**Kick-off: enclosed robotic labelling machine**

Our customers build electronics assembly lines. Several of them still stick traceability and warning labels on circuit boards by hand, between two automatic stations. We will sell them an enclosed robotic labelling machine that takes self-adhesive labels from a roll and presses them on boards passing through. They put it in their own lines under their own name.

**Volume and cost.** 120 a year. Parts and labour should stay under €15,000.

**The line.** Boards travel at 920 mm above the floor. By IPC-SMEMA-9851 they may be carried and gripped only by 5 mm along two opposite edges. Boards are 50 to 250 mm wide and up to 350 mm long, with parts up to 30 mm above and 15 mm below. Any spot between those edges may need a label.

**Labels.** Rolls up to 180 mm in diameter on a 76 mm core, liner 30 mm wide. One label every 4 s, within ±1 mm. Customers will also fit tools of their own, so the tool mount must carry 1 kg.

**Space.** At most 800 mm along the line and 1,100 mm deep. It is rolled into place through a 2.1 m doorway, with its operator screen mounted, and must weigh no more than 250 kg.

**Supplies.** 230 V single phase, planned at 1,100 W, and air at 6 bar.

**People.** An operator changes rolls and board width every shift, without tools. Nobody should be able to reach moving drives while the machine runs, and opening the working area must stop them. Mains parts stay shut off from the operator.

**Who makes it.** We have a general machine-building shop: machining, welding, sheet work, painting and assembly. Around us are the usual suppliers for castings, mouldings, gears, stampings, springs, extrusions, forgings, printed parts, circuit boards, plating and standard components.

The designer's answer:

**Reaching every spot on a 350 by 250 board**

The coverage sets the layout. A gantry would need 350 mm of travel along the line and nearly 400 mm across it, from the label to the far board edge. Its side rails would run along both end walls, where the boards come in and go out, and it needs two moving cable chains. A jointed arm stands on one foot and leaves the ends free.

An ordinary SCARA carries its vertical axis at the wrist. A screw, spline and motor of about 1 kg there would add 1 × 0.4² = 0.16 kg m² at the shoulder. I let the whole arm ride up and down a column instead. The lift then moves about 8 kg, but its drive adds nothing to the swing.

The links are 225 and 175 mm, a reach of 400. Folded to its 155° limit, the nozzle is still 99 mm from the shoulder axis, so there is a blind disc under the shoulder. Moving the conveyor 115 mm back would clear it with a single stop. That makes the machine about 1,085 deep out of 1,100 and puts the far corner at 391 of 400. I stop the board twice instead, 208 mm apart. Two discs of 99 mm radius then fall on different parts of the board. The farthest corner is √(281² + 235²) = 367 mm away. The price is one more stopper and sensor, and about 0.7 s of belt travel.

**Driving the arm**

Shoulder and elbow should reach 360°/s in 0.15 s, which is 42 rad/s². Stretched out with 1 kg, I estimate 0.45 kg m² for the arm and 0.2 for the rotor seen through the gear, so 0.65 × 42 = 27 N m. A size 17 hollow strain wave reducer, 50:1, gives 34 N m at peak and 16 rated. Two swings in 4 s load it for 0.6 s, which is 27 × √(0.6/4) = 10 N m as a root mean square. The elbow needs about 6 N m and gets a size 14, rated 5.4 with an 18 peak. Started together, they need about 33 and 13. Both have frameless motors under the reducer, with a magnet ring and driver board below. The wrist turns directly, at 0.42 N m.

The lift is a 100 W servo on a 10 mm lead ball screw: 0.32 × 2π × 0.9 / 0.010 = 181 N. Lifting 8 kg at 10 m/s² takes 8 × 19.8 = 158 N, and spinning up rotor and screw about 50 more, which the motor's short peak of 540 N covers. A 5 mm lead would need 6,000 rpm for 500 mm/s; this one needs 3,000. Two miniature rails guide the slide, rubber buffers end its 153 mm, and a brake holds it without power. Stretched straight out from the column, the arm tips the slide with about 20 N m, and 40 in a hard lift. Two carriages share that, and their moment rating is still to be checked.

The column is a 130 by 100 extrusion. Cut from a block, each would start as 18.5 kg of aluminium and end at a little over 4. With the cost aim in mind I pay for a die here and one for the conveyor rails, and for no others. The links are milled hollow from 6061, because castings would need patterns and the same bores afterwards. The motor covers are printed in nylon; 120 a year of each size do not carry a mould.

One 5 mm trunk cable and one 4 mm vacuum tube run through both hollow joints, inside a fixed liner of 10 mm bore. Clips and claws hold them at both ends of every length that moves or twists, so the plugs do not take the twist.

**Holding the board by 5 mm**

Two elastic belts 3 mm wide carry the edges. Each rail has its own stepper, which avoids a splined shaft across a width that changes by 200 mm. Steel blades rise inside the 5 mm edge and press the board straight up against the rail's lip, so it is pinched and not bent. Two 10 mm cylinders a rail give 2 × 47 = 94 N at 6 bar, about 80 after their springs. The nozzle presses with only 4 to 6 N.

The rear rail slides on two 12 mm shafts, moved by a Tr10x3 screw and a crank. The screw locks itself and needs no clamp, but the full range takes 200/3 = 67 turns.

**Labels from a roll below the table**

A 180 mm roll on the table would reach up to 1,015 mm, where the arm works, so it hangs in the front bay. The liner comes up through the table, turns sharply round a peel edge and leaves the label on a ridged, non-stick platform. A 20 mm capstan pulls it against a sprung rubber roller. A wave washer brakes the supply hub, and a slipping round belt turns the rewind. There is no dancer arm, so the feed has to be ramped. Threading and taking off the waste are done from the open side, without tools. So is changing the roll: a knurled nut is locked on the set screw of its keeper, which is loosened by hand.

The 7 mm cup at 0.8 bar holds 38 mm² × 0.08 = 3 N. That is for labels only; a 1 kg load needs another tool.

**Cabinet, and keeping people out**

The frame is welded from 40 × 40 × 2 tube. The table is 15 mm steel, 0.596 × 0.870 × 0.015 × 7,850 = 61 kg. Aluminium would save 40 kg, but the mass limit does not need it, and steel is cheaper and three times as stiff. Walls, doors and roof are 1.5 mm sheet, laser-cut and folded, which needs no press tools.

A steel plate across the frame's middle carries the electrics and shuts them off from the label roll. That bay is opened by the screwed rear cover. A strip welded to the cover closes the gap of about 45 mm behind the table, and split rubber seals fill the room round the leads in the plate's cable holes and the table's rear one. The lift door, both lower doors and the stop button feed a two-channel relay: the drives brake at once, and their 48 V drops after 0.3 s. The 24 V stays on from a battery buffer, so the arm keeps count of its position.

I leave a slot 165 mm high above the table in front, and a stepped opening in the left wall round the boards' entry, for reaching the label path and the width crank. Like the boards' outlet on the right, 181 mm high, they are also open to a hand.

**Putting it together**

Feeder and conveyor are built on the table, which then drops on the frame with eight M8 screws. The column comes as a tested unit on four more. Upper arm, forearm and cables follow, then walls, roof and doors. The electrical plate is wired on the bench and goes in from the rear. The lift motor comes out downwards through the table. Castors carry the machine to its place, and the feet then lift them 1 mm clear.

**Check**

- Along the line: met, 700 of 800 mm over the rails. Depth: met, 970 from isolator knob to the rims of the signal sockets, which leaves 130 for their plugs.
- Doorway: met, 1,822 of 2,100 mm with the screen tilted fully back.
- Mass: met by estimate, about 200 of 250 kg; to be weighed.
- Board height 920, widths 50 to 250, 5 mm edge: met. The standard's signal sockets for the neighbouring machines: met, one for each in the rear cover. They are wired to the control unit through relays, because the standard asks for potential-free contacts. Coverage of 350 × 250: met, with two stops and the farthest corner at 367 of 400 mm.
- Parts up to 30 mm above the board: met. There is 48 mm under the shoulder's cover at its lowest working height, during the label pick. Parts up to 15 mm below: met, 20 mm is free. The end pulleys are recessed for their screw heads, which would otherwise reach 2 mm inside the 5 mm edge, 7.5 mm under the board. That leaves shoulders of 5 − 2 = 3 mm, and so narrow a bearing is to be tested for wear.
- Rolls: met for 180 on 76, liner 30.
- Tool load 1 kg: not shown yet. By estimate the shoulder has only 1 N m to spare when both joints start together, so the inertias have to be worked out from the parts' masses, and the ramps made gentler if they come out higher. The carriages' moment rating is to be checked and the nozzle's stiffness tested.
- 4 s a label: to be tested. Moves add up to about 2.3 s with full swings, before suction, pressing and board travel.
- ±1 mm: to be tested. The camera hangs from the column, so it shares the arm's datum. At the first stop its axis lies 117 mm past the board's leading edge, so the test must show that it sees enough there.
- 1,100 W: to be tested. Both supplies flat out give 960 + 120 = 1,080 W, and their losses would pass the limit. The average should lie well below, but the load over a cycle has to be worked out, and the controller must limit the drives to what 1,100 W leaves them.
- 230 V single phase, air at 6 bar: met, both power supplies take 230 V and the regulator is made for 10 bar.
- Changeover without tools: met for the roll, by the knurled nut on the keeper's set screw, which alone would need a key; met for the width, by the crank.
- Opening the working area stops the drives: met by the lift door's switch, which has them brake at once and drops their 48 V after 0.3 s.
- Mains shut off: missed in part. The gap behind the table and the cable holes are closed, but the isolator's shrouded block and sheathed lead lie on the operator's side. They need a screwed steel cover, whose shape round the stop button's contacts and the feeder's leads has to be worked out.
- Moving drives out of reach: missed. The front slot and both side openings let a hand in, and only the controller keeps the arm inside the cabinet. The lower doors have switches, because the rewind turns behind them; a test must show that neither switch takes the other door's edge, 8 mm beside it, for its own door. Switched flaps, stout enough to stop the arm, must close the front slot and the left opening round the boards' entry; their hinges, latches and thickness have to be worked out. The boards' passages must shrink to what rails and boards need, with tunnels or light curtains whose distance and room within the 800 mm have to be worked out. Neither these flaps and passages nor the isolator's cover are in the model below yet, and all of them must be made before its release.
- €15,000: not costed; parts and labour have to be added up before release. The steel table, folded panels, two dies only and printed covers serve it.

One more point is open: if shoulder, elbow and wrist all peak together they draw about 11 A through a 10 A breaker. The length of these peaks has to be set against its trip curve, and the joints' starts staggered if it would trip; this also belongs in the endurance test.

design.py (build123d, millimetres) builds the pieces and their assembly, and ends with product, the parts list, where each made piece names the folder of its shop programs. Its other words: bodies: what moves as one, the first standing still; joins: how the copies of a body hold; joints: a tree, each at 0 in the pose drawn; stops: copies that meet at the end of a range; loops: pins that close a linkage; couples: gears, screws, belts and cables; springs: their two ends; cables: drawn only; order: each copy with the way it comes from, and how far; show: about six seconds of the product at work; yearly: how many are made in a year; spec: the ratings, loads, sizes and flows of such a product; drives: what moves each axis; tools: tool points with their payload. Part 1 of 6:

FILE: design.py
"""Enclosed robotic labeling machine: a column SCARA, an edge conveyor and a label feeder in a sheet-steel cabinet."""
import math
from collections import defaultdict
from contextlib import contextmanager
from functools import cache

from build123d import *


# ---- Cabinet; its origin is on the floor under the front left corner
WIDTH, DEPTH, SKIRT, TOP = 650, 900, 75, 1435
MID = WIDTH / 2
SHEET, BEND = 1.5, 1.5  # panel thickness, inside bend radius
PLATE_T, FACE_T, KEEPER_T = 3, 2, 5  # small steel plates, the column's aluminium faces, the bar behind the doors
LIP, RETURN, GAP = 25, 20, 2  # wall flange, its return and the doors' depth, gap round a door
WALL_TOP = TOP - SHEET
OPENING = [(75, 906), (307, 906), (307, 835), (778, 835), (778, 1016), (652, 1016), (652, 1210), (75, 1210)]
OUTLET = [(307, 835), (778, 835), (778, 1016), (307, 1016)]  # in the right wall
POCKET_Y, POCKET_Z, POCKET, POCKET_DEPTH, POCKET_SLOPE = 227, 332, 240, 95, 15
STRIP_X, STRIP_Z = 525, 1000  # control strip: left edge, lower edge
ISOLATOR, STOP_BUTTON = (585, 0, 1165), (585, 0, 1057)
RESET = (WIDTH, 45, 1110)  # outside the guard, round the corner from the stop button
DOOR_W, DOOR_H, DOOR_Z = MID - GAP / 2 - LIP - GAP, 740, 445
HINGE_X, HINGE_OUT, HINGE_ZS, HINGE_HOLE_X, HINGE_HOLE_Z = LIP + GAP / 2, 5, (-222, 222), 13.5, 16
LATCH_X, LATCH_PIVOT, LATCH_SCREWS = 45, 35, (-35, 5)
SWITCH_X, SWITCH_Z = 16, 650  # the lower doors' switches, each side of the keeper's middle
LIFT_W, LIFT_H = STRIP_X - LIP - 2 * GAP, TOP - STRIP_Z
LIFT_X, LIFT_Z = (LIP + STRIP_X) / 2, (TOP + STRIP_Z) / 2
WINDOW_W, WINDOW_H, WINDOW_UP, PANE, PANE_LAP = 378, 325, 10, 4, 20
HANDLE_Z, HANDLE_PITCH = 1032, 120
LIFT_AXIS, LIFT_HINGES, LIFT_HOLE_X, LIFT_HOLE_Y = (22, TOP + 2.5), (-160, 160), 20, 12
STRUT_X, STRUT_DOOR, STRUT_ROOF, STRUT_TUBE, LUG = 230, (52, 1348), (345, 1397), 210, 5
COVER_OUT, COVER_LOW, COVER_SPACER, COVER_ZS = 18, 90, 7.1, (150, 560, 970, 1380)
SIGNALS, SIGNAL_D, SIGNAL_HOLE = [(150, 540), (210, 540)], 26, 12  # sockets for the neighbouring machines, in the rear cover
ROOF_YS, ROOF_FRONT = (60, 320, 580, 840), 24
FAN, FAN_PITCH = (560, 300), 105
CAMERA, CAMERA_PITCH, CAMERA_BAR_T = (510, 490), 20, 12
SCREEN_W, SCREEN_H, SCREEN_T, SCREEN_BACK, SCREEN_AT, SCREEN_LEAN = 395, 310, 24, 50, (MID, 675, 1635), 10
VESA, YOKE_W, YOKE_PIVOT, YOKE_T, CHEEK_HOLE, TILT_ARM, TILT_HALF = 100, 140, 40, 3, 28, 40, 13  # VESA 100
FRICTION_T, WASHER_T, DISC_T, DISC_FREE, DISC_SET = 1, 1.6, 0.5, 0.85, 0.68  # the tilt's brake
REGULATOR, REGULATOR_EARS, BOWL_YS = (60, 262, 359), [(-28, 53), (-58, 53)], (0, -46)

# ---- Frame
TUBE, TUBE_WALL, STUD_BASE, LEG_SLEEVE = 40, 2, 1.5, 10
LEG_XS, LEG_YS = (SHEET + STUD_BASE + TUBE / 2, WIDTH - SHEET - STUD_BASE - TUBE / 2), (45, DEPTH / 2, DEPTH - 45)
TABLE_Z, TABLE_T, TABLE_DEPTH, PAD, PAD_T = 835, 15, 870, 30, 12
FRAME_LOW, FRAME_TOP, CORNER_T = 115, TABLE_Z - TABLE_T - PAD_T, 15
STUD_ZS = (200, 750)
CASTOR_IN, CASTOR_ALONG, CASTOR_HOLES, CASTOR_TRAIL, WHEEL = 26, (117, 177), (24, 30), 35, 75  # from the feet: front, rear
TABLE_BOLTS = [(x, y) for y, xs in zip(LEG_YS, ((65, 125, 160, 525), (140, 585), (65, 585))) for x in xs]
TABLE_WAYS, WAY_D = [(380, 80), (480, 80), (592, 82), (455, 280), (555, 322)], 25  # cable holes
REAR_WAY, WIDE_WAY_D = (540, 740), 45  # this one and the roof's pass a VGA plug
PANEL_Y, PANEL_Z, PANEL_W, PANEL_H, PANEL_T = LEG_YS[1] + TUBE / 2, 462, 544, 592, 2
PANEL_BOLTS = [(s * (MID - LEG_XS[0] - (TUBE + PAD) / 2), z) for s in (-1, 1) for z in (-200, 200)]
DIN_ZS, DUCT_ZS, DIN_L, DIN_SCREWS = (160, -20), (70, -110), 480, (-232, 232)
PC_AT, PC_HOLES = (-60, -205), (108, 40)
MAINS_IN, PANEL_WAYS, PANEL_WAY_D, EARTH_AT = (500, 780), [(-130, 0, 262), (-235, 0, 262)], 40, (-230, 0, -250)
# Seals in the cable holes of the mains bay: outside, thickness, and place and size of each lead
SEALS = {"Bay seal": (PANEL_WAY_D - 5, 4, ((11, 6, 6), (10, -5, 8), (-1, 8, 13), (-5, -3, 3), (-1.5, -3, 3), (2, -3, 3), (-11, -3, 5), (0, -10, 5), (6, -12, 4))),
         "Side seal": (PANEL_WAY_D - 5, 4, ((0, 9, 5), (-8, -4, 8), (8, -4, 5))),
         "Rear seal": (WIDE_WAY_D - 5, 10, ((-8, 8, 6), (0, 8, 4), (8, 8, 4), (-5, -8, 5), (5, -8, 5)))}

# ---- Column; its origin is the middle of the lower front edge
BASE_W, BASE_YS, BASE_T, BASE_BOLTS = 220, (-35, 145), 12, [(x, y) for x in (-92, 92) for y in (-17, 127)]
COLUMN_AT = (MID, 200, TABLE_Z + BASE_T)
COLUMN_W, COLUMN_D, COLUMN_H, COLUMN_WALL, COLUMN_R, COLUMN_REAR_R = 130, 100, 528, 4, 20, 15
WEB, MOUTH, PORTS = (30, 38), 48, [(x * s, y) for s in (-1, 1) for x, y in ((53, 14), (55, 34))]
PLUG_W, PLUG_H, PLUG_Z, PLUG_SCREWS, PLUG_WINDOW, PLUG_R = 88, 105, 65, (39.5, 48), (72, 91), 6.5
DSUB_PITCH, DSUB_THREAD = 25, 2.85  # DE-9 to IEC 60807-3, with 4-40 jack posts
DSUBS, NETWORK, BUTTON, POWER = [(-27, 24), (-27, -24)], (18, 30), (20, 0), (20, -30)
WEB_WAY, AIR_WAY = (37, 36), (37, 12)  # for cables through the web and for the vacuum tube through the floor
SERVO_WAY = (50, (46, 97))  # the lift's motor is changed from below, through table and base plate
SCREW_Y, LEAD, LIFT_RANGE = 76, 10, (-66, 87)  # the controller turns back 1 short of the lower buffer and 2 short of the upper
SCREW_FLOAT = 1  # over the upper bearing, for the column's tolerance and growth
GUIDE_X, GUIDE_W, GUIDE_Z, GUIDE_L, GUIDE_H, GUIDE_PITCH, CARRIAGE_Z, CARRIAGE_HOLE = 30, 15, 355, 280, 16, 40, 330, 12.5
WEB_STOCK, SEAT_XS, SEAT_STEP, SEAT_R = 1.5, (-GUIDE_X - GUIDE_W / 2, GUIDE_X + GUIDE_W / 2 + 1), 200, 8.5  # the web's milled seat
BUFFER_D, BUFFER_H, BUFFER_Y, STOP_BLOCK_H, STOP_BLOCK_SCREW = 20, 15, 54, 20, 11
LOWER_BUFFER = (16, 38, 12)  # bore, outside and height of the rubber ring round the screw, on which the nut lands
BRACKET_ZS, BRACKET_X, BRACKET_SCREWS, SEAT_Z = (100, 163), 28, [(x, z) for x in (-21, 21) for z in (127, 150)], 147
SERVO_SHAFT, COUPLING_D, COUPLING_L, COUPLING_SCREWS = 25, 19, 20, (4, 16)
COUPLING_Z = BRACKET_ZS[0] + SERVO_SHAFT - 9
COUPLING_KEYS = [((8 + COUPLING_D) / 4, COUPLING_Z + z) for z in COUPLING_SCREWS]  # ways for its hexagon key
SERVO_HOLE, RETAINER_HOLE, NUT_HOLE = 16.3, 13, (13.9, 8)
STRIP_YS, STRIP_W, STRIP_SCREWS = (97, 97 + FACE_T), 56, [(x, z) for x in (-19, 19) for z in (138.5, COLUMN_H - 5)]
CAP_T, CAP_BOSS, SLIDE_T, SLIDE_H, SLIDE_SCREWS = 10, 10, 8, 100, [(x, z) for x in (-24, 24) for z in (8, 28)]
BAR_ROOT, BAR_PCD = (0, 34), 40  # the camera's bar on the cap
CLIP_BORE, CLIP_WALL, CLIP_W, CLIP_REACH, CLIP_POST = 10, 1.2, 8, 10, 18  # P-clips round trunk and vacuum tube
COLUMN_CLIP, SLIDE_CLIP, UPPER_CLIPS, FORE_CLIP = (53.5, 175), (39.3, 72), (56, 173), 115

# ---- Arm; each link's origin is on its underside, on the axis of its first joint
J1_Y, UPPER, FORE = 175, 225, 175
POSE_J1, POSE_J2 = 26, -116  # upper arm from +x, forearm from the upper arm
J1_LIMIT, J2_LIMIT, J4_LIMIT, RATIO = 105, 155, 360, 50  # folded, the nozzle is 100 from the shoulder's axis
STOP_PIN, STOP_PIN_L, STOP_OUT, STOP_OVER, SEAM_X = 6, 14, 3.5, 1, 84  # hard stops, against which shoulder and elbow find their zero
LINK_Z, LINK_H, LID, OUTPUT_Z, PILOT, PILOT_PLAY = 1105, 36, 3, 44, 2, 0.02
SHOULDER_R, ELBOW_R, WRIST_R, UPPER_RS, UPPER_H, LINK_WALL, UPPER_FLOOR, FORE_FLOOR = 47, 44, 40, (42, 38), 34, 4, 8, 10
SHOULDER_BACK = WEB[1] + GUIDE_H + SLIDE_T - J1_Y
SHOULDER_LID = [(-39, -63), (-39, -34), (39, -34)]
UPPER_LID = [(x, s * y) for x, y in ((45, 36), (112, 35), (180, 34)) for s in (-1, 1)]
FORE_LID = [(x, s * y) for x, y in ((72, 37), (97, 37), (135, 36)) for s in (-1, 1)]
# Hollow strain wave units 17 and 14 with their frameless motors
J1 = dict(flange=84, pcd=74, n=12, body=64, depth=28.5, out=20, long=56.5, bore=19, shaft=24, face=54, face_pcd=40, input=32, input_pcd=25.5,
          stator=70, air=51, rotor=40, stack=10, coil=20, tail=56, ears=(52, 33), bolt=45)
J2 = dict(flange=74, pcd=64, n=8, body=54, depth=26, out=19, long=52.5, bore=14, shaft=18, face=45, face_pcd=34, input=27, input_pcd=20.5,
          stator=60, air=43, rotor=33, stack=10, coil=19, tail=52, ears=(48, 31), bolt=40)
J4 = dict(stator=50, air=35, rotor=26, stack=14, coil=22)
FLANGE_T, CUP_WALL, CUP_LOW, STACK_LOW, COVER_DROP = 7, 7, 24, 14, 60  # the last three lie under the reducer's input end
BOARD_D, BOARD_BORE, BOARD_T, BOARD_PCD, SPACER = 68, 14, 1.6, 48, 6
BUS_PLUGS, BUS_PLUG_H, BUS_PEGS = [(-1, 20.5, 1), (-5, -20.5, -1)], 5, (4.6, 2.35)  # the mouth of each socket, and its way along x
MOTOR_PLUG, ENCODER_PLUG, BRAKE_PLUG, CUP_LEADS, WRIST_LEADS, WRIST_BOARD = 22.5, (-27.5, -8.5), (-27.5, 8), 25.5, 22, 180
# Sintered magnet ring with the encoder chip just outside its rim, where the field is 96 mT along the radius and 41 across
MAGNET_BORE, MAGNET_D, MAGNET_T, MAGNET_GAP, SENSOR_R, HUB_L = 15.05, 30, 4, 1.5, 18.5, 20
CLAWS, CLAW_UP = [(32, -6, 5), (32, 2.6, 4), (-18, 2.5, 5)], 5  # in the motor covers: place and size of the cable that each grips
JOURNAL, PRELOAD_H = 15.01, 1.2  # k5 on the wrist shaft; the outer rings slide in H7 seats, under a wave washer
LINER_D, LINER_WALL, LINER_L, LINER_SEAT = 12, 1, 92, 12.05
CARRIER_D, CARRIER_BORE, CARRIER_RIM = 35, 15, 1.5
CAN_D, CAN_H, CAN_NOSE, CAN_PCD, CAN_STACK = 70, 26, 42, 62, -19
SHAFT_ZS, PLUNGER_L, ROD_OUT, CUP_H, CUSHION = (-60, FORE_FLOOR + SPACER - MAGNET_GAP), 78, 12, 8, 8

# ---- Conveyor; its origin is on the table, in the middle of the front rail's inner face
CONVEYOR_AT = (MID, 360, TABLE_Z)
RAIL_L, RAIL_T, RAIL_ZS, BELT_Z, BELT_T, BELT_YS, LEDGE = 700, 10, (55, 92), 85, 2.5, (0.3, 3.3), 318
# IPC-SMEMA-9851: only 5 of a board's edge are touched, and the rails lead it in by 3 at under 30 degrees
EDGE, LEAD_IN, LEAD_IN_L, LEAD_IN_Z, UNDER_ROOM = 5, 3, 9, 82, 20
BOARD_WIDTH, WIDTH_RANGE, WIDTH_LEAD, CRANK_R = 145, (50, 250), 3, 15
PULLEY, PULLEY_X = 20, 334
IDLER_L, IDLER_HEAD = 3, 2  # shoulder and head of the idlers' screws; sunk in the pulley, the head ends with the board's edge
PULLEY_Z = BELT_Z - BELT_T - PULLEY / 2
DRIVE_AT, SNUB_AT = (268, 30), (232, PULLEY_Z - PULLEY - BELT_T)
LEG_SPANS = {"left": (-280, -170), "right": (122, 295)}
RAIL_SCREWS, LEG_FEET = (-268, -204, 204, 268), {"left": (-272, -225), "right": (130, 240)}
LEG_WAY = (152, 12)  # for tubes and sensor cables
SHAFT_XS, SHAFT_Z, SHAFT_D, ADJUST_X, ADJUST_Z, BLOCK_YS, BLOCK_FEET = (-250, 140), 30, 12, -220, 38, (440, 455), (-18, 30)
BUSH_HOLE, NUT_PITCH, NEMA, COLLAR_D, COLLAR_L, CLAMP_GRIP = 16, 11, 15.5, 24, 8, 3
# A board stops twice, so that what lies under the shoulder at one stop is in reach at the other: boards to 350 x 250 are covered whole
STOPPER_XS, LANE_Y, STOPPER_HOLE, STOPPER_STROKE, STOPPER_H, STOPPER_PIN_L = (283, 75), 25, 9.5, 25, 47, 14
CLAMP_XS, CLAMP_Y, CLAMP_HOLE, CLAMP_ZS, CLAMP_STROKE = (-188, 188), 11.5, 8, (14, 46, 52), 10
BLADE_L, BLADE_T, BLADE_TOP, BLADE_FOOT, BLADE_WING = 536, 1.2, 79.3, 17, 66
EYES, LIP_T, WORK_T = [(x, LANE_Y) for x in (-150, STOPPER_XS[1] - 19, STOPPER_XS[0] - 19)], 2.5, 1.6  # sensors at the entry and at each stop
VALVES_AT, VALVE_HOLE = (478, 318, TABLE_Z), 34

# ---- Feeder; its origin is on the table, in the left face of its plate and in the cabinet's front
FEEDER_AT = (560, 0, TABLE_Z)
FEEDER_T, FEEDER_FEET = 10, (58, 225)
FEEDER_SIDE = [(45, 0), (245, 0), (245, 56, 6), (205, 56, 10), (168, 98, 10), (45, 98, 10)]
WEB_XS, WEB_T, WEB_PLAY, PIN_D, PINS, PIN_L = (-40, -10), 0.2, 0.2, 12, [(85, 86), (162, 88), (184, 59.5)], 50
PEEL_Y, PEEL_Z, PEEL_W, PEEL_SCREWS = 207, 51.8, 42, [(166, 47), (178, 48)]
PLATFORM_YS, PLATFORM_ZS, PLATFORM_SCREWS = (209, 239), (39, PEEL_Z - 0.5), [(216, 45), (232, 45)]
PICK = (sum(WEB_XS) / 2, sum(PLATFORM_YS) / 2)  # the label's middle, with the sensor's fibre under it
CAPSTAN, CAPSTAN_D, CAPSTAN_SCREW, PINCH_D, GROOVE_X = (140, 25), 20, 8, 16, -3.5  # the belt runs beside the plate, so web and waste come off freely
PINCH_Y = CAPSTAN[0] - (CAPSTAN_D + PINCH_D) / 2
LEVER_Z, LEVER_T, LEVER_OPEN, SPRING_Z, SPRING_SINK, SEAT_YS, SEAT_SCREWS = 55, 7.8, 7.4, 73, 9, (132, 148), [(143, 64), (143, 82)]
CATCH, CATCH_PIN, CATCH_TRAVEL = (118, 88), 4, 4  # its pin drops in behind the opened lever
AMPLIFIER_SCREWS = [(54, 78), (70, 78)]
REEL_X, REEL_SCREWS, SUPPLY, REWIND, ROLL_D, CORE_D, REWIND_D = 20, (190, 265), (175, -300), (175, -130), 180, 76, 40
BELT_DS, CORD, KEEPER_L, SPINDLE_L, DRAG_T = (16, 30), 3, 12, 70, 1.5
WASTE_D, CLASP_WIRE, CLASP_R, CLASP_BEND, CLASP_ZS = 112, 2.5, 19.6, 12, (REEL_X - WEB_XS[1] - 3, 92)
GRIPPER_D, GRIPPER_SEAT, GRIPPER_L, GRIPPER_BALL = 8, 7.9, 13, 0.5

# ---- Metric screws: pitch, clearance hole, cap head, button head and its height, hexagon key
PITCH = {2.5: 0.45, 3: 0.5, 4: 0.7, 5: 0.8, 6: 1, 8: 1.25, 10: 1.5, 16: 2}
CLEAR = {2.5: 2.9, 3: 3.4, 4: 4.5, 5: 5.5, 6: 6.6, 8: 9}
CAP = {2.5: 4.5, 3: 5.5, 4: 7, 5: 8.5, 6: 10, 8: 13}
DOME = {3: (5.7, 1.65), 4: (7.6, 2.2), 5: (9.5, 2.75), 6: (10.5, 3.3)}
KEY = {2.5: 2, 3: 2.5, 4: 3, 5: 4, 6: 5, 8: 6}
CLINCH = {4: (5.4, 7.9, 2), 5: (6.4, 8.7, 2)}  # shank, body, its height

X, Y, Z = Vector(1, 0, 0), Vector(0, 1, 0), Vector(0, 0, 1)
ADD, CUT, UPRIGHT = Mode.ADD, Mode.SUBTRACT, (Align.CENTER, Align.CENTER, Align.MIN)
PM = (-1, 1)


# ================================================================ features
def at(point, way=Z, across=None):
    """A place whose z points along way."""
    return Plane(origin=point, z_dir=way, x_dir=across or (Y if abs(Vector(way).X) > 0.9 else X)).location


def slab(xs, ys, zs, mode=ADD):
    """A block between limits; a single number is a width about the middle."""
    spans = [s if isinstance(s, tuple) else (-s / 2, s / 2) for s in (xs, ys, zs)]
    with Locations(tuple(sum(s) / 2 for s in spans)):
        Box(*(abs(b - a) for a, b in spans), mode=mode)


def rod(d, start, way, length, mode=ADD):
    with Locations(at(start, way)):
        Cylinder(d / 2, length, align=UPRIGHT, mode=mode)


def holes(d, points, way, depth):
    with Locations(*[at(p, way) for p in points]):
        Cylinder(d / 2, depth, align=UPRIGHT, mode=CUT)


def tapped(m, points, way, depth):
    """Blind threads, drilled four pitches deeper."""
    holes(m, points, way, depth)
    holes(round(m - PITCH[m], 2), points, way, depth + 4 * PITCH[m])


def lead_in(d, points, way, size=0.5):
    with Locations(*[at(p, way) for p in points]):
        Cone(d / 2 + size, d / 2, size, align=UPRIGHT, mode=CUT)


def countersunk(m, points, way, depth):
    holes(CLEAR[m], points, way, depth)
    lead_in(CLEAR[m], points, way, (2.24 * m - CLEAR[m]) / 2)


def counterbored(m, points, way, depth, sink):
    holes(CLEAR[m], points, way, depth)
    holes(CAP[m] + 1, points, way, sink)


def seat(d, point, way, depth):
    """A bore that fits, with its lead-in."""
    holes(d, [point], way, depth)
    lead_in(d, [point], way)


def ring(pcd, n, z, start=0, x=0, y=0):
    return [(x + pcd / 2 * math.cos(a), y + pcd / 2 * math.sin(a), z) for a in (math.radians(start + 360 * k / n) for k in range(n))]


def outline(corners):
    """A face in XY through corners (u, v) or (u, v, radius)."""
    points, runs = [Vector(*c[:2]) for c in corners], []
    for k, (p, c) in enumerate(zip(points, corners)):
        if len(c) == 2:
            runs.append([p])
            continue
        a, b = (points[k - 1] - p).normalized(), (points[(k + 1) % len(points)] - p).normalized()
        half = math.acos(a.dot(b)) / 2
        runs.append([p + a * (c[2] / math.tan(half)), p + (a + b).normalized() * (c[2] / math.sin(half) - c[2]), p + b * (c[2] / math.tan(half))])
    edges = []
    for run, following in zip(runs, runs[1:] + runs[:1]):
        if len(run) == 3:
            edges.append(Edge.make_three_point_arc(*run))
        if (following[0] - run[-1]).length > 1e-6:
            edges.append(Edge.make_line(run[-1], following[0]))
    return Face(Wire(edges))


def oblong(us, vs, r=0):
    us, vs = (s if isinstance(s, tuple) else (-s / 2, s / 2) for s in (us, vs))
    return outline([(u, v, r) if r else (u, v) for u, v in ((us[0], vs[0]), (us[1], vs[0]), (us[1], vs[1]), (us[0], vs[1]))])


def loop(wheels):
    """The face inside a line drawn anticlockwise round wheels (u, v, radius); a negative radius presses on it from outside."""
    spans = []
    for (u, v, r), (u2, v2, r2) in zip(wheels, wheels[1:] + wheels[:1]):
        a = math.atan2(v2 - v, u2 - u) - math.acos((r - r2) / math.hypot(u2 - u, v2 - v))
        out = Vector(math.cos(a), math.sin(a))
        spans.append((Vector(u, v) + out * r, Vector(u2, v2) + out * r2))
    edges = []
    for (a, b), (c, _) in zip(spans, spans[1:] + spans[:1]):
        edges += [Edge.make_line(a, b), Edge.make_tangent_arc(b, b - a, c)]
    return Face(Wire(edges))


def bent(points, t=SHEET, r=BEND):
    """The section of sheet whose outer face runs through points, turning left at each."""
    p = [Vector(*q) for q in points]
    left = [Z.cross(b - a).normalized() for a, b in zip(p, p[1:])]
    inner = [q + (a + b) * (t / (1 + a.dot(b))) for q, a, b in zip(p, left[:1] + left, left + left[-1:])]
    side = lambda line, radius: [(q.X, q.Y, radius) if 0 < k < len(p) - 1 else (q.X, q.Y) for k, q in enumerate(line)]
    return outline(side(p, r + t) + side(inner, r)[::-1])


def prism(face, axis, span, mode=ADD):
    """Extrudes a section along an axis: across "x" it is drawn in (y, z), across "y" in (x, z), across "z" in (x, y)."""
    low, high = span if isinstance(span, tuple) else (-span / 2, span / 2)
    plane, way = {"x": (Plane.YZ.offset(low), X), "y": (Plane.XZ.offset(-low), Y), "z": (Plane.XY.offset(low), Z)}[axis]
    extrude(plane * face, amount=high - low, dir=way, mode=mode)


def turned(profile, place=Location(), mode=ADD):
    """Revolves (radius, z) corners about the z of a place."""
    revolve(place * (Plane.XZ * outline(profile)), axis=Axis.Z.located(place), mode=mode)


def hexagon(flats, zs, mode=ADD):
    prism(outline([p[:2] for p in ring(flats / math.cos(math.pi / 6), 6, 0)]), "z", zs, mode)


def tray(w, h, depth):
    """A panel in XZ with its face on y = 0 and four flanges towards +y."""
    turn = SHEET + BEND
    prism(bent([(-w / 2, depth), (-w / 2, 0), (w / 2, 0), (w / 2, depth)]), "z", h - 2 * turn)
    prism(bent([(depth, h / 2), (0, h / 2), (0, -h / 2), (depth, -h / 2)]), "x", w - 2 * turn)
    for s in PM:  # the long flanges close the corners
        slab((s * w / 2, s * (w / 2 - SHEET)), (turn + SHEET, depth), h)


def four(a, b):
    return [(i * a, j * b) for i in PM for j in PM]


def spot(frame, x, y, z):
    return (frame * Pos(x, y, z)).position


def heading(frame, way):
    return spot(frame, *way) - frame.position


# ================================================================ standard parts
@cache
def make_cap_screw(m, length):
    with BuildPart() as screw:
        turned([(0, -length), (m / 2 - 0.3, -length), (m / 2, 0.3 - length), (m / 2, 0), (CAP[m] / 2, 0), (CAP[m] / 2, 0.9 * m), (CAP[m] / 2 - 0.1 * m, m), (0, m)])
        hexagon(KEY[m], (0.45 * m, m), CUT)
    return screw.part


@cache
def make_button_screw(m, length):
    d, h = DOME[m]
    with BuildPart() as screw:
        turned([(0, -length), (m / 2 - 0.3, -length), (m / 2, 0.3 - length), (m / 2, 0), (d / 2, 0), (d / 2, 0.15 * h), (0.45 * d, 0.4 * h), (0.22 * d, h), (0, h)])
        hexagon(0.6 * m, (0.4 * h, h), CUT)
    return screw.part


@cache
def make_flat_screw(m, length):
    with BuildPart() as screw:
        turned([(0, -length), (m / 2 - 0.3, -length), (m / 2, 0.3 - length), (m / 2, -0.62 * m), (1.12 * m, 0), (0, 0)])
        hexagon(0.6 * m, (-0.4 * m, 0), CUT)
    return screw.part


@cache
def make_set_screw(m, length):
    with BuildPart() as screw:
        turned([(0, -length), (0.35 * m, -length), (m / 2, 0.15 * m - length), (m / 2, 0), (0, 0)])
        hexagon(m / 2, (-m / 2, 0), CUT)
    return screw.part


SHOULDER = {6: (5, 9.5, 10, 4.5), 12: (10, 16, 18, 9)}  # ISO 7379; shoulder: thread, its length, head, its height


@cache
def make_shoulder_screw(d, length, low_head=None):
    """The shoulder stands on z = 0."""
    m, thread, head, high = SHOULDER[d]
    high = low_head or high
    with BuildPart() as screw:
        turned([(0, -thread), (m / 2, -thread), (m / 2, 0), (d / 2 - 0.02, 0), (d / 2 - 0.02, length), (head / 2, length), (head / 2, length + high), (0, length + high)])
        hexagon(d / 2, (length + high / 2, length + high), CUT)
    return screw.part


@cache
def make_dowel(d, length):
    with BuildPart() as pin:
        turned([(0, 0), (d / 2 - 0.3, 0), (d / 2, 0.8), (d / 2, length - 0.8), (d / 2 - 0.3, length), (0, length)])
    return pin.part


@cache
def make_nut(m, flats, high):
    with BuildPart() as nut:
        hexagon(flats, (0, high))
        holes(m, [(0, 0, 0)], Z, high)
    return nut.part


@cache
def make_flange_nut(m):
    with BuildPart() as nut:
        rod(2 * m + 2.2, (0, 0, 0), Z, 1.1)
        hexagon(CAP[m], (0, m))
        holes(m, [(0, 0, 0)], Z, m)
    return nut.part


@cache
def make_clinch_nut(m):
    shank, body, high = CLINCH[m]
    with BuildPart() as nut:
        turned([(m / 2, -0.9), (shank / 2, -0.9), (shank / 2, 0), (body / 2, 0), (body / 2, high), (m / 2, high)])
    return nut.part


@cache
def make_base_stud(m, length, base):
    with BuildPart() as stud:
        prism(oblong(base, base, 2), "z", (0, STUD_BASE))
        rod(m, (0, 0, 0), Z, length)
    return stud.part


@cache
def make_sleeve(bore, outside, length):
    """Spacers, bearing rings, collars and magnet rings, standing on z = 0."""
    with BuildPart() as sleeve:
        turned([(bore / 2, 0), (outside / 2, 0), (outside / 2, length), (bore / 2, length)])
    return sleeve.part


@cache
def make_bearing_ring(bore, outside, width, outer):
    r, z = bore / 2 + (outside - bore) / 6 + 0.05 * outer, width / 2
    rim = outside / 2 if outer else bore / 2
    with BuildPart() as race:
        turned([(rim, 0), (r, 0), (r, z - 1), (r + 0.8, z), (r, z + 1), (r, width), (rim, width)])
    return race.part


@cache
def make_wave_washer(bore, outside, t, high):
    """Three waves, standing on z = 0."""
    rim = lambda d: Edge.make_spline([(x, y, (high - t) * math.sin(k * math.pi / 8) ** 2) for k, (x, y, _) in enumerate(ring(d, 24, 0))], periodic=True)
    with BuildPart() as washer:
        extrude(Face.make_surface_from_curves(rim(bore), rim(outside)), amount=t, dir=Z)
    return washer.part


@cache
def make_disc_spring():
    with BuildPart() as disc:
        turned([(3.1, DISC_FREE - DISC_T), (6.25, 0), (6.25, DISC_T), (3.1, DISC_FREE)])
    return disc.part


@cache
def make_lock_nut():
    with BuildPart() as nut:
        hexagon(10, (0, 5.2))
        rod(9.5, (0, 0, 0), Z, 7)
        holes(6, [(0, 0, 0)], Z, 7)
    return nut.part


CLIP_UP = CLIP_BORE / 2 + CLIP_WALL


@cache
def make_cable_clip():
    """Its tab lies on z = 0 towards -x, and the cables run along y."""
    with BuildPart() as clip:
        rod(2 * CLIP_UP, (0, -CLIP_W / 2, CLIP_UP), Y, CLIP_W)
        slab((-CLIP_REACH - CLIP_W / 2, 0), CLIP_W, (0, SHEET))
        holes(CLIP_BORE, [(0, -CLIP_W / 2, CLIP_UP)], Y, CLIP_W)
        holes(CLEAR[3], [(-CLIP_REACH, 0, 0)], Z, SHEET)
    return clip.part


# ================================================================ frame
CROSS_L, SIDE_L, LEG_L = LEG_XS[1] - LEG_XS[0] - TUBE, LEG_YS[1] - LEG_YS[0] - TUBE, FRAME_TOP - FRAME_LOW
TUBES = {"frame_leg": (TUBE, TUBE, TUBE_WALL, LEG_L), "cross_tube": (TUBE, TUBE, TUBE_WALL, CROSS_L), "side_tube": (TUBE, TUBE, TUBE_WALL, SIDE_L),
         "wall_stiffener": (20, 20, 1.5, 850), "roof_stiffener": (20, 20, 1.5, 590), "cover_stiffener": (50, 25, 1.5, 1280)}


def box_tube(w, h, wall, length):
    prism(oblong(w, h, 2 * wall), "z", (0, length))
    prism(oblong(w - 2 * wall, h - 2 * wall, wall), "z", (0, length), CUT)


@cache
def make_frame_leg():
    with BuildPart() as leg:
        box_tube(*TUBES["frame_leg"])
        holes(LEG_SLEEVE + 0.1, [(-TUBE / 2, 0, z - FRAME_LOW) for z in STUD_ZS], X, TUBE)
    return leg.part


@cache
def make_cross_tube():
    with BuildPart() as tube:
        box_tube(*TUBES["cross_tube"])
        holes(4.5, [(0, -TUBE / 2, CROSS_L / 3)], Y, TUBE_WALL)  # vent for welding
    return tube.part


@cache
def make_side_tube():
    with BuildPart() as tube:
        box_tube(*TUBES["side_tube"])
        holes(4.5, [(0, -TUBE / 2, SIDE_L / 2)], Y, TUBE_WALL)  # vent for welding
    return tube.part


@cache
def make_wall_stiffener():
    with BuildPart() as tube:
        box_tube(*TUBES["wall_stiffener"])
    return tube.part


@cache
def make_roof_stiffener():
    with BuildPart() as tube:
        box_tube(*TUBES["roof_stiffener"])
    return tube.part


@cache
def make_cover_stiffener():
    with BuildPart() as tube:
        box_tube(*TUBES["cover_stiffener"])
    return tube.part


@cache
def make_corner_plate():
    """Its origin is the foot's thread; turned over, it serves the other hand, and it is tapped for a front or a rear castor."""
    with BuildPart() as plate:
        prism(oblong((-19, 60), (-19, CASTOR_ALONG[1] + 42), 5), "z", CORNER_T)
        holes(16, [(0, 0, CORNER_T / 2)], -Z, CORNER_T)
        holes(6, sorted({(CASTOR_IN + x, along + y, CORNER_T / 2) for along in CASTOR_ALONG for x, y in four(*CASTOR_HOLES)}), -Z, CORNER_T)
    return plate.part


@cache
def make_frame_pad():
    with BuildPart() as pad:
        prism(oblong(PAD, PAD, 3), "z", (0, PAD_T))
        holes(8, [(0, 0, PAD_T)], -Z, PAD_T)
    return pad.part


@cache
def make_bay_floor():
    with BuildPart() as floor:
        prism(oblong(LEG_XS, (LEG_YS[0], LEG_YS[2])), "z", (0, SHEET))
        with Locations(*[(x, y, 0) for x in LEG_XS for y in LEG_YS]):
            Box(TUBE + 2, TUBE + 2, 4 * SHEET, mode=CUT)
        holes(20.5, [(*MAINS_IN, 0)], Z, SHEET)
    return floor.part


@cache
def make_door_keeper():
    with BuildPart() as bar:
        prism(oblong(40, (0, LEG_L - 20), 2), "y", (0, KEEPER_T))
        holes(3, [(s * SWITCH_X, 0, SWITCH_Z - FRAME_LOW - 10 + k * 14) for s in PM for k in PM], Y, KEEPER_T)
    return bar.part


def table_holes():
    """Threads and screw holes for all that stands on the table, by size."""
    cx, cy, _ = CONVEYOR_AT
    m3 = [(cx + x + STOPPER_HOLE * s, cy + LANE_Y) for x in STOPPER_XS for s in PM] + [(cx + x, cy + y + 9 * s) for x, y in EYES for s in PM]
    m4 = [(VALVES_AT[0] + s * VALVE_HOLE, VALVES_AT[1]) for s in PM]
    m8 = [(COLUMN_AT[0] + x, COLUMN_AT[1] + y) for x, y in BASE_BOLTS]
    below = [(cx + x, cy - RAIL_T / 2) for feet in LEG_FEET.values() for x in feet]
    below += [(cx + x + f, cy + sum(BLOCK_YS) / 2) for x in SHAFT_XS for f in BLOCK_FEET]
    below += [(FEEDER_AT[0] + FEEDER_T / 2, y) for y in FEEDER_FEET]
    above = [(FEEDER_AT[0] + REEL_X + FEEDER_T / 2, y) for y in REEL_SCREWS]
    return m3, m4, m8, below, above


@cache
def make_table():
    """Its top lies on z = 0."""
    m3, m4, m8, below, above = table_holes()
    with BuildPart() as table:
        prism(oblong((LIP + GAP, WIDTH - LIP - GAP), (0, TABLE_DEPTH), 4), "z", (-TABLE_T, 0))
        prism(oblong((FEEDER_AT[0] - 54, FEEDER_AT[0] - 0.5), (70, 172), 8), "z", (-TABLE_T, 0), CUT)  # way for web, liner and rewind belt
        prism(Pos(COLUMN_AT[:2]) * oblong(*SERVO_WAY, 4), "z", (-TABLE_T, 0), CUT)
        for d, points in ((3, m3), (4, m4), (8, m8), (CLEAR[5], below + above), (CLEAR[8], TABLE_BOLTS + [(COLUMN_AT[0] + AIR_WAY[0], COLUMN_AT[1] + AIR_WAY[1])]), (WAY_D, TABLE_WAYS), (WIDE_WAY_D, [REAR_WAY])):
            holes(d, [(x, y, 0) for x, y in points], -Z, TABLE_T)
    return table.part


# ================================================================ panels
def wall_holes():
    """Clinch nuts of a wall: door hinges, roof and rear cover."""
    x = HINGE_X - HINGE_HOLE_X
    return [(x, 0, DOOR_Z + z + s * HINGE_HOLE_Z) for z in HINGE_ZS for s in PM], [(x, y, WALL_TOP) for y in ROOF_YS], [(x, DEPTH, z) for z in COVER_ZS]


def side_wall(strip, opening):
    """A left-hand wall; strip is the width of its front flange above the table's slot."""
    front, top, rear = wall_holes()
    section = lambda lip: bent([(LIP, DEPTH - RETURN), (LIP, DEPTH), (0, DEPTH), (0, 0), (lip, 0), (lip, RETURN if lip == LIP else RETURN + PLATE_T)])
    prism(section(LIP), "z", (SKIRT, WALL_TOP if strip == LIP else STRIP_Z - 2))
    if strip != LIP:
        prism(bent([(LIP, DEPTH - RETURN), (LIP, DEPTH), (0, DEPTH), (0, 0), (LIP - 6, 0)]), "z", (STRIP_Z - 2, STRIP_Z))  # relief
        prism(section(strip), "z", (STRIP_Z, WALL_TOP))
    slab((0, SHEET), (ROOF_FRONT - 2, DEPTH - ROOF_FRONT + 2), (WALL_TOP - 4, WALL_TOP), CUT)  # reliefs of the top flange
    prism(bent([(LIP, WALL_TOP), (0, WALL_TOP), (0, WALL_TOP - 10)]), "y", (ROOF_FRONT, DEPTH - ROOF_FRONT))
    prism(outline([(y, z, 4) for y, z in opening]), "x", (0, SHEET), CUT)
    holes(CLINCH[4][0], front, Y, SHEET)
    holes(CLINCH[5][0], top, -Z, SHEET)
    holes(CLINCH[5][0], rear, -Y, SHEET)


@cache
def make_left_wall():
    with BuildPart() as wall:
        side_wall(LIP, OPENING)
        prism(oblong((POCKET_Y - POCKET / 2, POCKET_Y + POCKET / 2), (POCKET_Z - POCKET / 2, POCKET_Z + POCKET / 2)), "x", (0, SHEET), CUT)
    return wall.part


@cache
def make_right_wall():
    with BuildPart() as wall:
        side_wall(WIDTH - STRIP_X, OUTLET)
        holes(22.5, [(WIDTH - x, y, z) for x, y, z in (ISOLATOR, STOP_BUTTON)], Y, SHEET)
        holes(22.5, [(0, *RESET[1:])], X, SHEET)
        holes(114, [(0, *FAN)], X, SHEET)
        holes(CLEAR[4], [(0, FAN[0] + y, FAN[1] + z) for y, z in four(FAN_PITCH / 2, FAN_PITCH / 2)], X, SHEET)
        mirror(about=Plane.YZ, mode=Mode.REPLACE)
    return wall.part


@cache
def make_regulator_pocket():
    """Its back lies in XY and its sloped sides rise to the wall."""
    slope, high = math.tan(math.radians(POCKET_SLOPE)), POCKET_DEPTH - SHEET / 2
    rim = POCKET / 2 + SHEET
    back = rim - high * slope
    flat = back - (SHEET + BEND) * math.tan(math.radians(45 - POCKET_SLOPE / 2))
    with BuildPart() as side:
        edge = high - SHEET * math.sin(math.radians(POCKET_SLOPE))
        prism(bent([(flat - 5, 0), (back, 0), (back + edge * slope, edge)]), "y", POCKET)
        for s in PM:  # mitres, welded shut
            prism(outline([(s * flat, 0), (s * flat, 5), (s * (back + 5 * slope - 2), 5), (s * (rim - 2), high), (s * POCKET, high), (s * POCKET, 0)]), "x", (0, POCKET), CUT)
    with BuildPart() as pocket:
        slab(2 * flat, 2 * flat, (0, SHEET))
        with PolarLocations(0, 4):
            add(side.part)
        holes(CLINCH[5][0], [(POCKET_Y - REGULATOR[1] - y, REGULATOR[2] + z - POCKET_Z, 0) for y, z in REGULATOR_EARS], Z, SHEET)
        holes(10, [(80, 15, 0)], Z, SHEET)  # air into the bay
        holes(12, [(-back - 30 * slope, 40, 30)], Vector(1, 0, slope).normalized(), SHEET)  # in the rear side, opposite the air inlet
    return pocket.part


SCREEN = Pos(SCREEN_AT) * Rot(SCREEN_LEAN, 0, 0)
TILT = spot(SCREEN, 0, SCREEN_BACK + YOKE_PIVOT, 0)
CHEEK_X = YOKE_W / 2 + FRICTION_T
CHEEK_BOLTS = [(MID + s * (CHEEK_X + 25), TILT.Y + k * CHEEK_HOLE) for s in PM for k in PM]
ROOF_WAY = (MID, TILT.Y)


def lift_hinge_holes(side):
    return [(LIFT_X + x + s * LIFT_HOLE_X, LIFT_AXIS[0] + side * LIFT_HOLE_Y, TOP) for x in LIFT_HINGES for s in PM]


@cache
def make_roof():
    """Its top lies on z = 0"""
    inner = (LIP + GAP + 2, STRIP_X - GAP - 2)
    with BuildPart() as roof:
        prism(oblong((3, WIDTH - 3), (2, DEPTH), 2), "z", (-SHEET, 0))
        slab((inner[0] - 2, inner[1] + 2), (0, ROOF_FRONT + 4), (-SHEET, 0), CUT)
        slab((inner[0] - 2, WIDTH - inner[0] + 2), (DEPTH - 4, DEPTH), (-SHEET, 0), CUT)
        prism(bent([(ROOF_FRONT + 10, 0), (ROOF_FRONT, 0), (ROOF_FRONT, -RETURN)]), "x", inner)
        prism(bent([(DEPTH, -RETURN), (DEPTH, 0), (DEPTH - 10, 0)]), "x", (inner[0], WIDTH - inner[0]))
        holes(CLEAR[5], [(MID + s * (MID - x), y, 0) for x, y, _ in wall_holes()[1] for s in PM], -Z, SHEET)
        holes(CLINCH[4][0], [(x, y, 0) for x, y, _ in lift_hinge_holes(1)], -Z, SHEET)
        holes(CLINCH[5][0], [(x, y, 0) for x, y in CHEEK_BOLTS], -Z, SHEET)
        holes(WIDE_WAY_D, [(*ROOF_WAY, 0)], -Z, SHEET)
    return roof.part


COVER_H, COVER_Z = WALL_TOP - COVER_LOW, (WALL_TOP + COVER_LOW) / 2


@cache
def make_rear_cover():
    with BuildPart() as cover:
        tray(WIDTH - 4, COVER_H, COVER_OUT)
        holes(COVER_SPACER, [(s * (MID - x), 0, z - COVER_Z) for x, _, z in wall_holes()[2] for s in PM], Y, SHEET)
        holes(SIGNAL_D + 0.5, [(MID - x, 0, z - COVER_Z) for x, z in SIGNALS], Y, SHEET)
        holes(CLEAR[3], [(MID - x + i, 0, z - COVER_Z + k) for x, z in SIGNALS for i, k in four(SIGNAL_HOLE, SIGNAL_HOLE)], Y, SHEET)
        with BuildSketch(Plane.XZ):  # air leaves here
            with Locations((-150, 680 - COVER_Z), (150, 680 - COVER_Z)):
                with GridLocations(90, 14, 2, 7):
                    SlotOverall(76, 6)
        extrude(amount=-SHEET, mode=CUT)
    return cover.part


@cache
def make_gap_strip():
    """Closes the gap behind the table, round the cover's stiffener; its rear edge lies on y = 0"""
    deep, ear = DEPTH + COVER_OUT - SHEET - TABLE_DEPTH - GAP, COVER_OUT - SHEET - GAP
    w, end = MID - LIP - GAP, MID - 6
    notch_w, notch_d = TUBES["cover_stiffener"][0] / 2 + 0.5, TUBES["cover_stiffener"][1] + 0.5
    half = [(notch_w, -notch_d), (notch_w, 0), (end, 0), (end, -ear), (w, -ear), (w, -deep)]
    with BuildPart() as strip:
        prism(outline(half + [(-x, y) for x, y in half[::-1]]), "z", (0, SHEET))
    return strip.part


LATCH_IN_DOOR = DOOR_W / 2 + GAP / 2 - LATCH_X


@cache
def make_lower_door():
    """Hinged at -x; turned upside down it is the right-hand door."""
    with BuildPart() as door:
        tray(DOOR_W, DOOR_H, RETURN)
        holes(CLINCH[4][0], [(HINGE_HOLE_X - GAP / 2 - DOOR_W / 2, 0, z + s * HINGE_HOLE_Z) for z in HINGE_ZS for s in PM], Y, SHEET)
        prism(oblong((LATCH_IN_DOOR - 9.25, LATCH_IN_DOOR + 9.25), 100.5), "y", (0, SHEET), CUT)
    return door.part


PANE_STUDS = [(i * (WINDOW_W + PANE_LAP) / 2, WINDOW_UP + j * (WINDOW_H / 2 - 20)) for i in PM for j in (-1, 0, 1)]


@cache
def make_lift_door():
    with BuildPart() as door:
        tray(LIFT_W, LIFT_H, RETURN)
        prism(oblong(WINDOW_W, (WINDOW_UP - WINDOW_H / 2, WINDOW_UP + WINDOW_H / 2), 2), "y", (0, SHEET), CUT)
        holes(CLEAR[6], [(s * HANDLE_PITCH / 2, 0, HANDLE_Z - LIFT_Z) for s in PM], Y, SHEET)
        holes(CLINCH[4][0], [(x - LIFT_X, y, LIFT_H / 2) for x, y, _ in lift_hinge_holes(-1)], -Z, SHEET)
    return door.part


@cache
def make_window():
    with BuildPart() as pane:
        prism(oblong(WINDOW_W + 2 * PANE_LAP, (WINDOW_UP - WINDOW_H / 2 - 15, WINDOW_UP + WINDOW_H / 2 + 15), 5), "y", (0, PANE))
        holes(5.5, [(x, 0, z) for x, z in PANE_STUDS], Y, PANE)
    return pane.part


@cache
def make_door_lug():
    """Its origin is the strut's pivot."""
    reach = STRUT_DOOR[0] - SHEET
    with BuildPart() as lug:
        prism(outline([(-reach, -38), (10, -38, 25), (10, 50, 5), (-reach, 50)]), "x", LUG)
        holes(5, [(-LUG / 2, 0, 0), (-LUG / 2, -3, -20)], X, LUG)  # the lower one is a second setting
    return lug.part


@cache
def make_roof_lug():
    with BuildPart() as lug:
        prism(outline([(-25, WALL_TOP - STRUT_ROOF[1]), (-12, -12, 10), (12, -12, 10), (75, WALL_TOP - STRUT_ROOF[1])]), "x", LUG)
        holes(5, [(-LUG / 2, 0, 0)], X, LUG)
    return lug.part


@cache
def make_door_stop():
    """Carries the door switch"""
    with BuildPart() as stop:
        prism(oblong((-22, GAP), 50, 1), "y", (0, PLATE_T))
        holes(3, [(-12, 0, s * 14) for s in PM], Y, PLATE_T)
    return stop.part


@cache
def make_latch_cam():
    with BuildPart() as cam:
        prism(loop([(0, 0, 9), (32, 0, 6)]), "y", (0, PLATE_T))
        slab(6.2, (0, PLATE_T), 6.2, CUT)
    return cam.part


@cache
def make_monitor_yoke():
    with BuildPart() as yoke:
        prism(bent([(-YOKE_W / 2, YOKE_PIVOT + 15), (-YOKE_W / 2, 0), (YOKE_W / 2, 0), (YOKE_W / 2, YOKE_PIVOT + 15)], YOKE_T, YOKE_T), "z", VESA + 20)
        holes(CLEAR[4], [(x, 0, z) for x, z in four(VESA / 2, VESA / 2)], Y, YOKE_T)
        holes(CLEAR[6], [(-YOKE_W / 2, YOKE_PIVOT, z) for z in (0, -TILT_ARM)], X, YOKE_W)
    return yoke.part


@cache
def make_monitor_cheek():
    """The ends of its curved slot limit the tilt"""
    high = TILT.Z - TOP
    with BuildPart() as cheek:
        prism(bent([(0, high + 15), (0, 0), (40, 0)], YOKE_T, YOKE_T), "y", 80)
        for s in PM:
            prism(outline([(s * 40, 15), (s * 22, 45), (s * 22, high - 30), (s * 12, high + 15), (s * 40, high + 15)]), "x", (0, YOKE_T), CUT)
        holes(CLEAR[6], [(0, 0, high)], X, YOKE_T)
        with BuildSketch(Plane.YZ):
            with BuildLine() as arc:
                CenterArc((0, high), TILT_ARM, -90 - TILT_HALF, 2 * TILT_HALF)
            SlotArc(arc.wire(), CLEAR[6])
        extrude(amount=YOKE_T, mode=CUT)
        holes(CLEAR[5], [(25, s * CHEEK_HOLE, 0) for s in PM], Z, YOKE_T)
    return cheek.part


PLATE_NUTS = [(x, 0, z) for x in DIN_SCREWS for z in DIN_ZS + DUCT_ZS] + [(PC_AT[0] + x, 0, PC_AT[1] + z) for x, z in four(*PC_HOLES)] + [EARTH_AT]


@cache
def make_electrical_plate():
    """Fills the frame's middle portal and shuts the mains off from the label roll; its face lies on y = 0 and looks to the rear"""
    with BuildPart() as plate:
        prism(oblong(PANEL_W, PANEL_H, 5), "y", (0, PANEL_T))
        for x, z in PANEL_BOLTS:
            prism(Pos(x, z) * oblong(24, PAD, 5), "y", (0, PANEL_T))
        holes(CLEAR[8], [(x, 0, z) for x, z in PANEL_BOLTS], Y, PANEL_T)
        holes(CLINCH[4][0], PLATE_NUTS, Y, PANEL_T)
        holes(PANEL_WAY_D, PANEL_WAYS, Y, PANEL_T)
    return plate.part


# ================================================================ bought fittings of the cabinet
@cache
def make_foot():
    with BuildPart() as foot:
        turned([(0, 12), (40, 12), (40, 22, 3), (14, 36), (8, 36), (8, 140), (0, 140)])
        hexagon(22, (36, 48))
    return foot.part


@cache
def make_foot_pad():
    with BuildPart() as pad:
        turned([(0, 0), (40, 0, 3), (40, 12), (0, 12)])
    return pad.part


AXLE_DROP = FRAME_LOW - CORNER_T - WHEEL / 2 - 1  # the feet lift the wheels clear of the floor


@cache
def make_castor_plate():
    with BuildPart() as plate:
        prism(oblong(67, 77, 7), "z", (-2.5, 0))
        turned([(0, -2), (25, -2), (25, -8), (6, -8), (6, -13.4), (9, -13.4), (9, -16), (0, -16)])
        holes(CLEAR[6], [(x, y, 0) for x, y in four(*CASTOR_HOLES)], -Z, 2.5)
    return plate.part


@cache
def make_castor_fork():
    with BuildPart() as fork:
        prism(outline([(24, -8.2), (-24, -8.2), (-CASTOR_TRAIL - 14, -AXLE_DROP - 14, 11), (5, -AXLE_DROP - 2, 30), (24, -25)]), "x", 33)
        slab(28, 200, (-100, -13), CUT)
        rod(52, (0, 0, -13.2), Z, 5)
        holes(12.2, [(0, 0, -8)], -Z, 6)
        rod(8, (-16.5, -CASTOR_TRAIL, -AXLE_DROP), X, 33)
        for s in PM:
            rod(13, (s * 16.5, -CASTOR_TRAIL, -AXLE_DROP), X * s, 2.3)
    return fork.part


@cache
def make_castor_wheel():
    half = [(4.1, 13.8), (9, 13.8), (9, 9), (28, 9), (29, 12.5), (WHEEL / 2, 12.5, 5)]
    with BuildPart() as wheel:
        turned([(r, -z, *e) for r, z, *e in half] + half[::-1])
    return wheel.part


def hinge_leaf(side, knuckle, long, wide, face, thick, pin):
    """One leaf of a hinge about z; it lies on the plane y = face, and the leaf at -x has the outer knuckles and the pin."""
    slab((0, side * wide), (face - thick, face), long)
    rod(knuckle, (0, 0, -long / 2), Z, long)
    spans = [(-long / 4 - 0.1, long / 2 + 0.2)] if side < 0 else [(-long / 2, long / 4), (long / 4, long / 4)]
    for start, length in spans:
        holes(knuckle + 0.6, [(0, 0, start)], Z, length)
        slab(knuckle + 0.6, (0, face), (start, start + length), CUT)
    rod(pin if side < 0 else pin + 0.1, (0, 0, -long / 2), Z, long, ADD if side < 0 else CUT)


@cache
def make_hinge_leaf(side):
    with BuildPart() as leaf:
        hinge_leaf(side, 2 * HINGE_OUT, 56, 25, HINGE_OUT, HINGE_OUT, 4)
        countersunk(4, [(side * HINGE_HOLE_X, 0, s * HINGE_HOLE_Z) for s in PM], Y, HINGE_OUT)
    return leaf.part


@cache
def make_top_leaf(side):
    with BuildPart() as leaf:
        hinge_leaf(side, 5, 60, 19, 2.5, 1.5, 2.5)
        holes(CLEAR[4], [(side * LIFT_HOLE_Y, 0, s * LIFT_HOLE_X) for s in PM], Y, 2.5)
    return leaf.part


CAM_Y = RETURN + KEEPER_T + 0.7  # play for the folded door and the welded bar


@cache
def make_latch_body():
    with BuildPart() as body:
        prism(oblong(24, 110, 3), "y", (-2, 0))
        slab(18, (0, 14), 100)
        holes(10.1, [(0, -2, LATCH_PIVOT)], Y, 16)
        holes(4, [(0, 14, z) for z in LATCH_SCREWS], -Y, 9)
    return body.part

@cache
def make_latch_handle():
    with BuildPart() as handle:
        prism(oblong(16, (-45, 48), 3), "y", (-4.5, -2.1))
        rod(10, (0, -2.1, LATCH_PIVOT), Y, CAM_Y + 2.1)
        rod(13, (0, 14.1, LATCH_PIVOT), Y, 1)
        slab(6, (CAM_Y, CAM_Y + 2.8), (LATCH_PIVOT - 3, LATCH_PIVOT + 3))
        holes(4, [(0, CAM_Y + 3, LATCH_PIVOT)], -Y, 10)
        turned([(5.2, -0.6), (6, -0.6), (6, 0), (5.2, 0)], at((0, -4.5, LATCH_PIVOT), -Y), CUT)  # lock barrel and keyway
        slab(1.6, (-4.5, -3), (LATCH_PIVOT - 3.5, LATCH_PIVOT + 3.5), CUT)
        slab(16, (-4.5, -3.9), (LATCH_PIVOT - 12, LATCH_PIVOT - 11), CUT)  # seam of the lever
    return handle.part


@cache
def make_latch_clamp():
    with BuildPart() as clamp:
        prism(bent([(13, SHEET), (13, 15.5), (-13, 15.5), (-13, SHEET)]), "z", (-45, 15))
        holes(CLEAR[4], [(0, 14, z) for z in LATCH_SCREWS], Y, SHEET)
    return clamp.part


@cache
def make_door_handle():
    with BuildPart() as handle:
        prism(outline([(-73, 0), (-73, -16, 4), (-45, -36, 25), (45, -36, 25), (73, -16, 4), (73, 0), (50, 0), (42, -26, 10), (-42, -26, 10), (-50, 0)]), "z", 22)
        for s in PM:
            prism(oblong((s * 61.5 - 12, s * 61.5 + 12), 27, 3), "y", (-15, 0))
        holes(6, [(s * HANDLE_PITCH / 2, 0, 0) for s in PM], -Y, 11)
    return handle.part


STRUT_L = math.dist(STRUT_DOOR, STRUT_ROOF)


@cache
def make_strut_tube():
    """Its eye lies on the x axis and it points along z."""
    with BuildPart() as tube:
        rod(14, (-3.9, 0, 0), X, 7.8)
        slab(7.8, 9, (0, 18))
        turned([(0, 16), (8, 16, 2), (8, STRUT_TUBE, 2), (3.05, STRUT_TUBE), (3.05, 60), (0, 60)])
        holes(6.05, [(-4, 0, 0)], X, 8)
    return tube.part


@cache
def make_strut_rod():
    with BuildPart() as piston:
        rod(14, (-3.9, 0, STRUT_L), X, 7.8)
        rod(6, (0, 0, STRUT_L), -Z, STRUT_L - 70)
        holes(6.05, [(-4, 0, STRUT_L)], X, 8)
    return piston.part


@cache
def make_door_switch():
    with BuildPart() as switch:
        prism(oblong(18, 42, 3), "y", (0, 13))
        holes(CLEAR[3], [(0, 0, s * 14) for s in PM], Y, 13)
    return switch.part


@cache
def make_signal_socket():
    """Its flange lies under z = 0, inside the rear cover, and its collar passes through."""
    with BuildPart() as socket:
        prism(oblong(32, 32, 3), "z", (-4, 0))
        rod(SIGNAL_D, (0, 0, -22), Z, 22 + SHEET + 10)
        holes(SIGNAL_D - 5, [(0, 0, SHEET + 10)], -Z, 12)
        holes(3, [(x, y, 0) for x, y in four(SIGNAL_HOLE, SIGNAL_HOLE)], -Z, 4)
    return socket.part


@cache
def make_isolator_plate():
    """Panel controls stand on z = 0, with an M22 bush below it."""
    with BuildPart() as plate:
        prism(oblong(68, 70, 4), "z", (0, 18))
        rod(22, (0, 0, 0), -Z, 12)
        holes(8.1, [(0, 0, 18)], -Z, 30)
    return plate.part


@cache
def make_isolator_knob():
    with BuildPart() as knob:
        turned([(0, -11), (4, -11), (4, 18.2), (32, 18.2), (31, 33, 2), (27, 33), (26, 24), (0, 24)])
        prism(oblong(12, 58, 4), "z", (22, 42))
    return knob.part
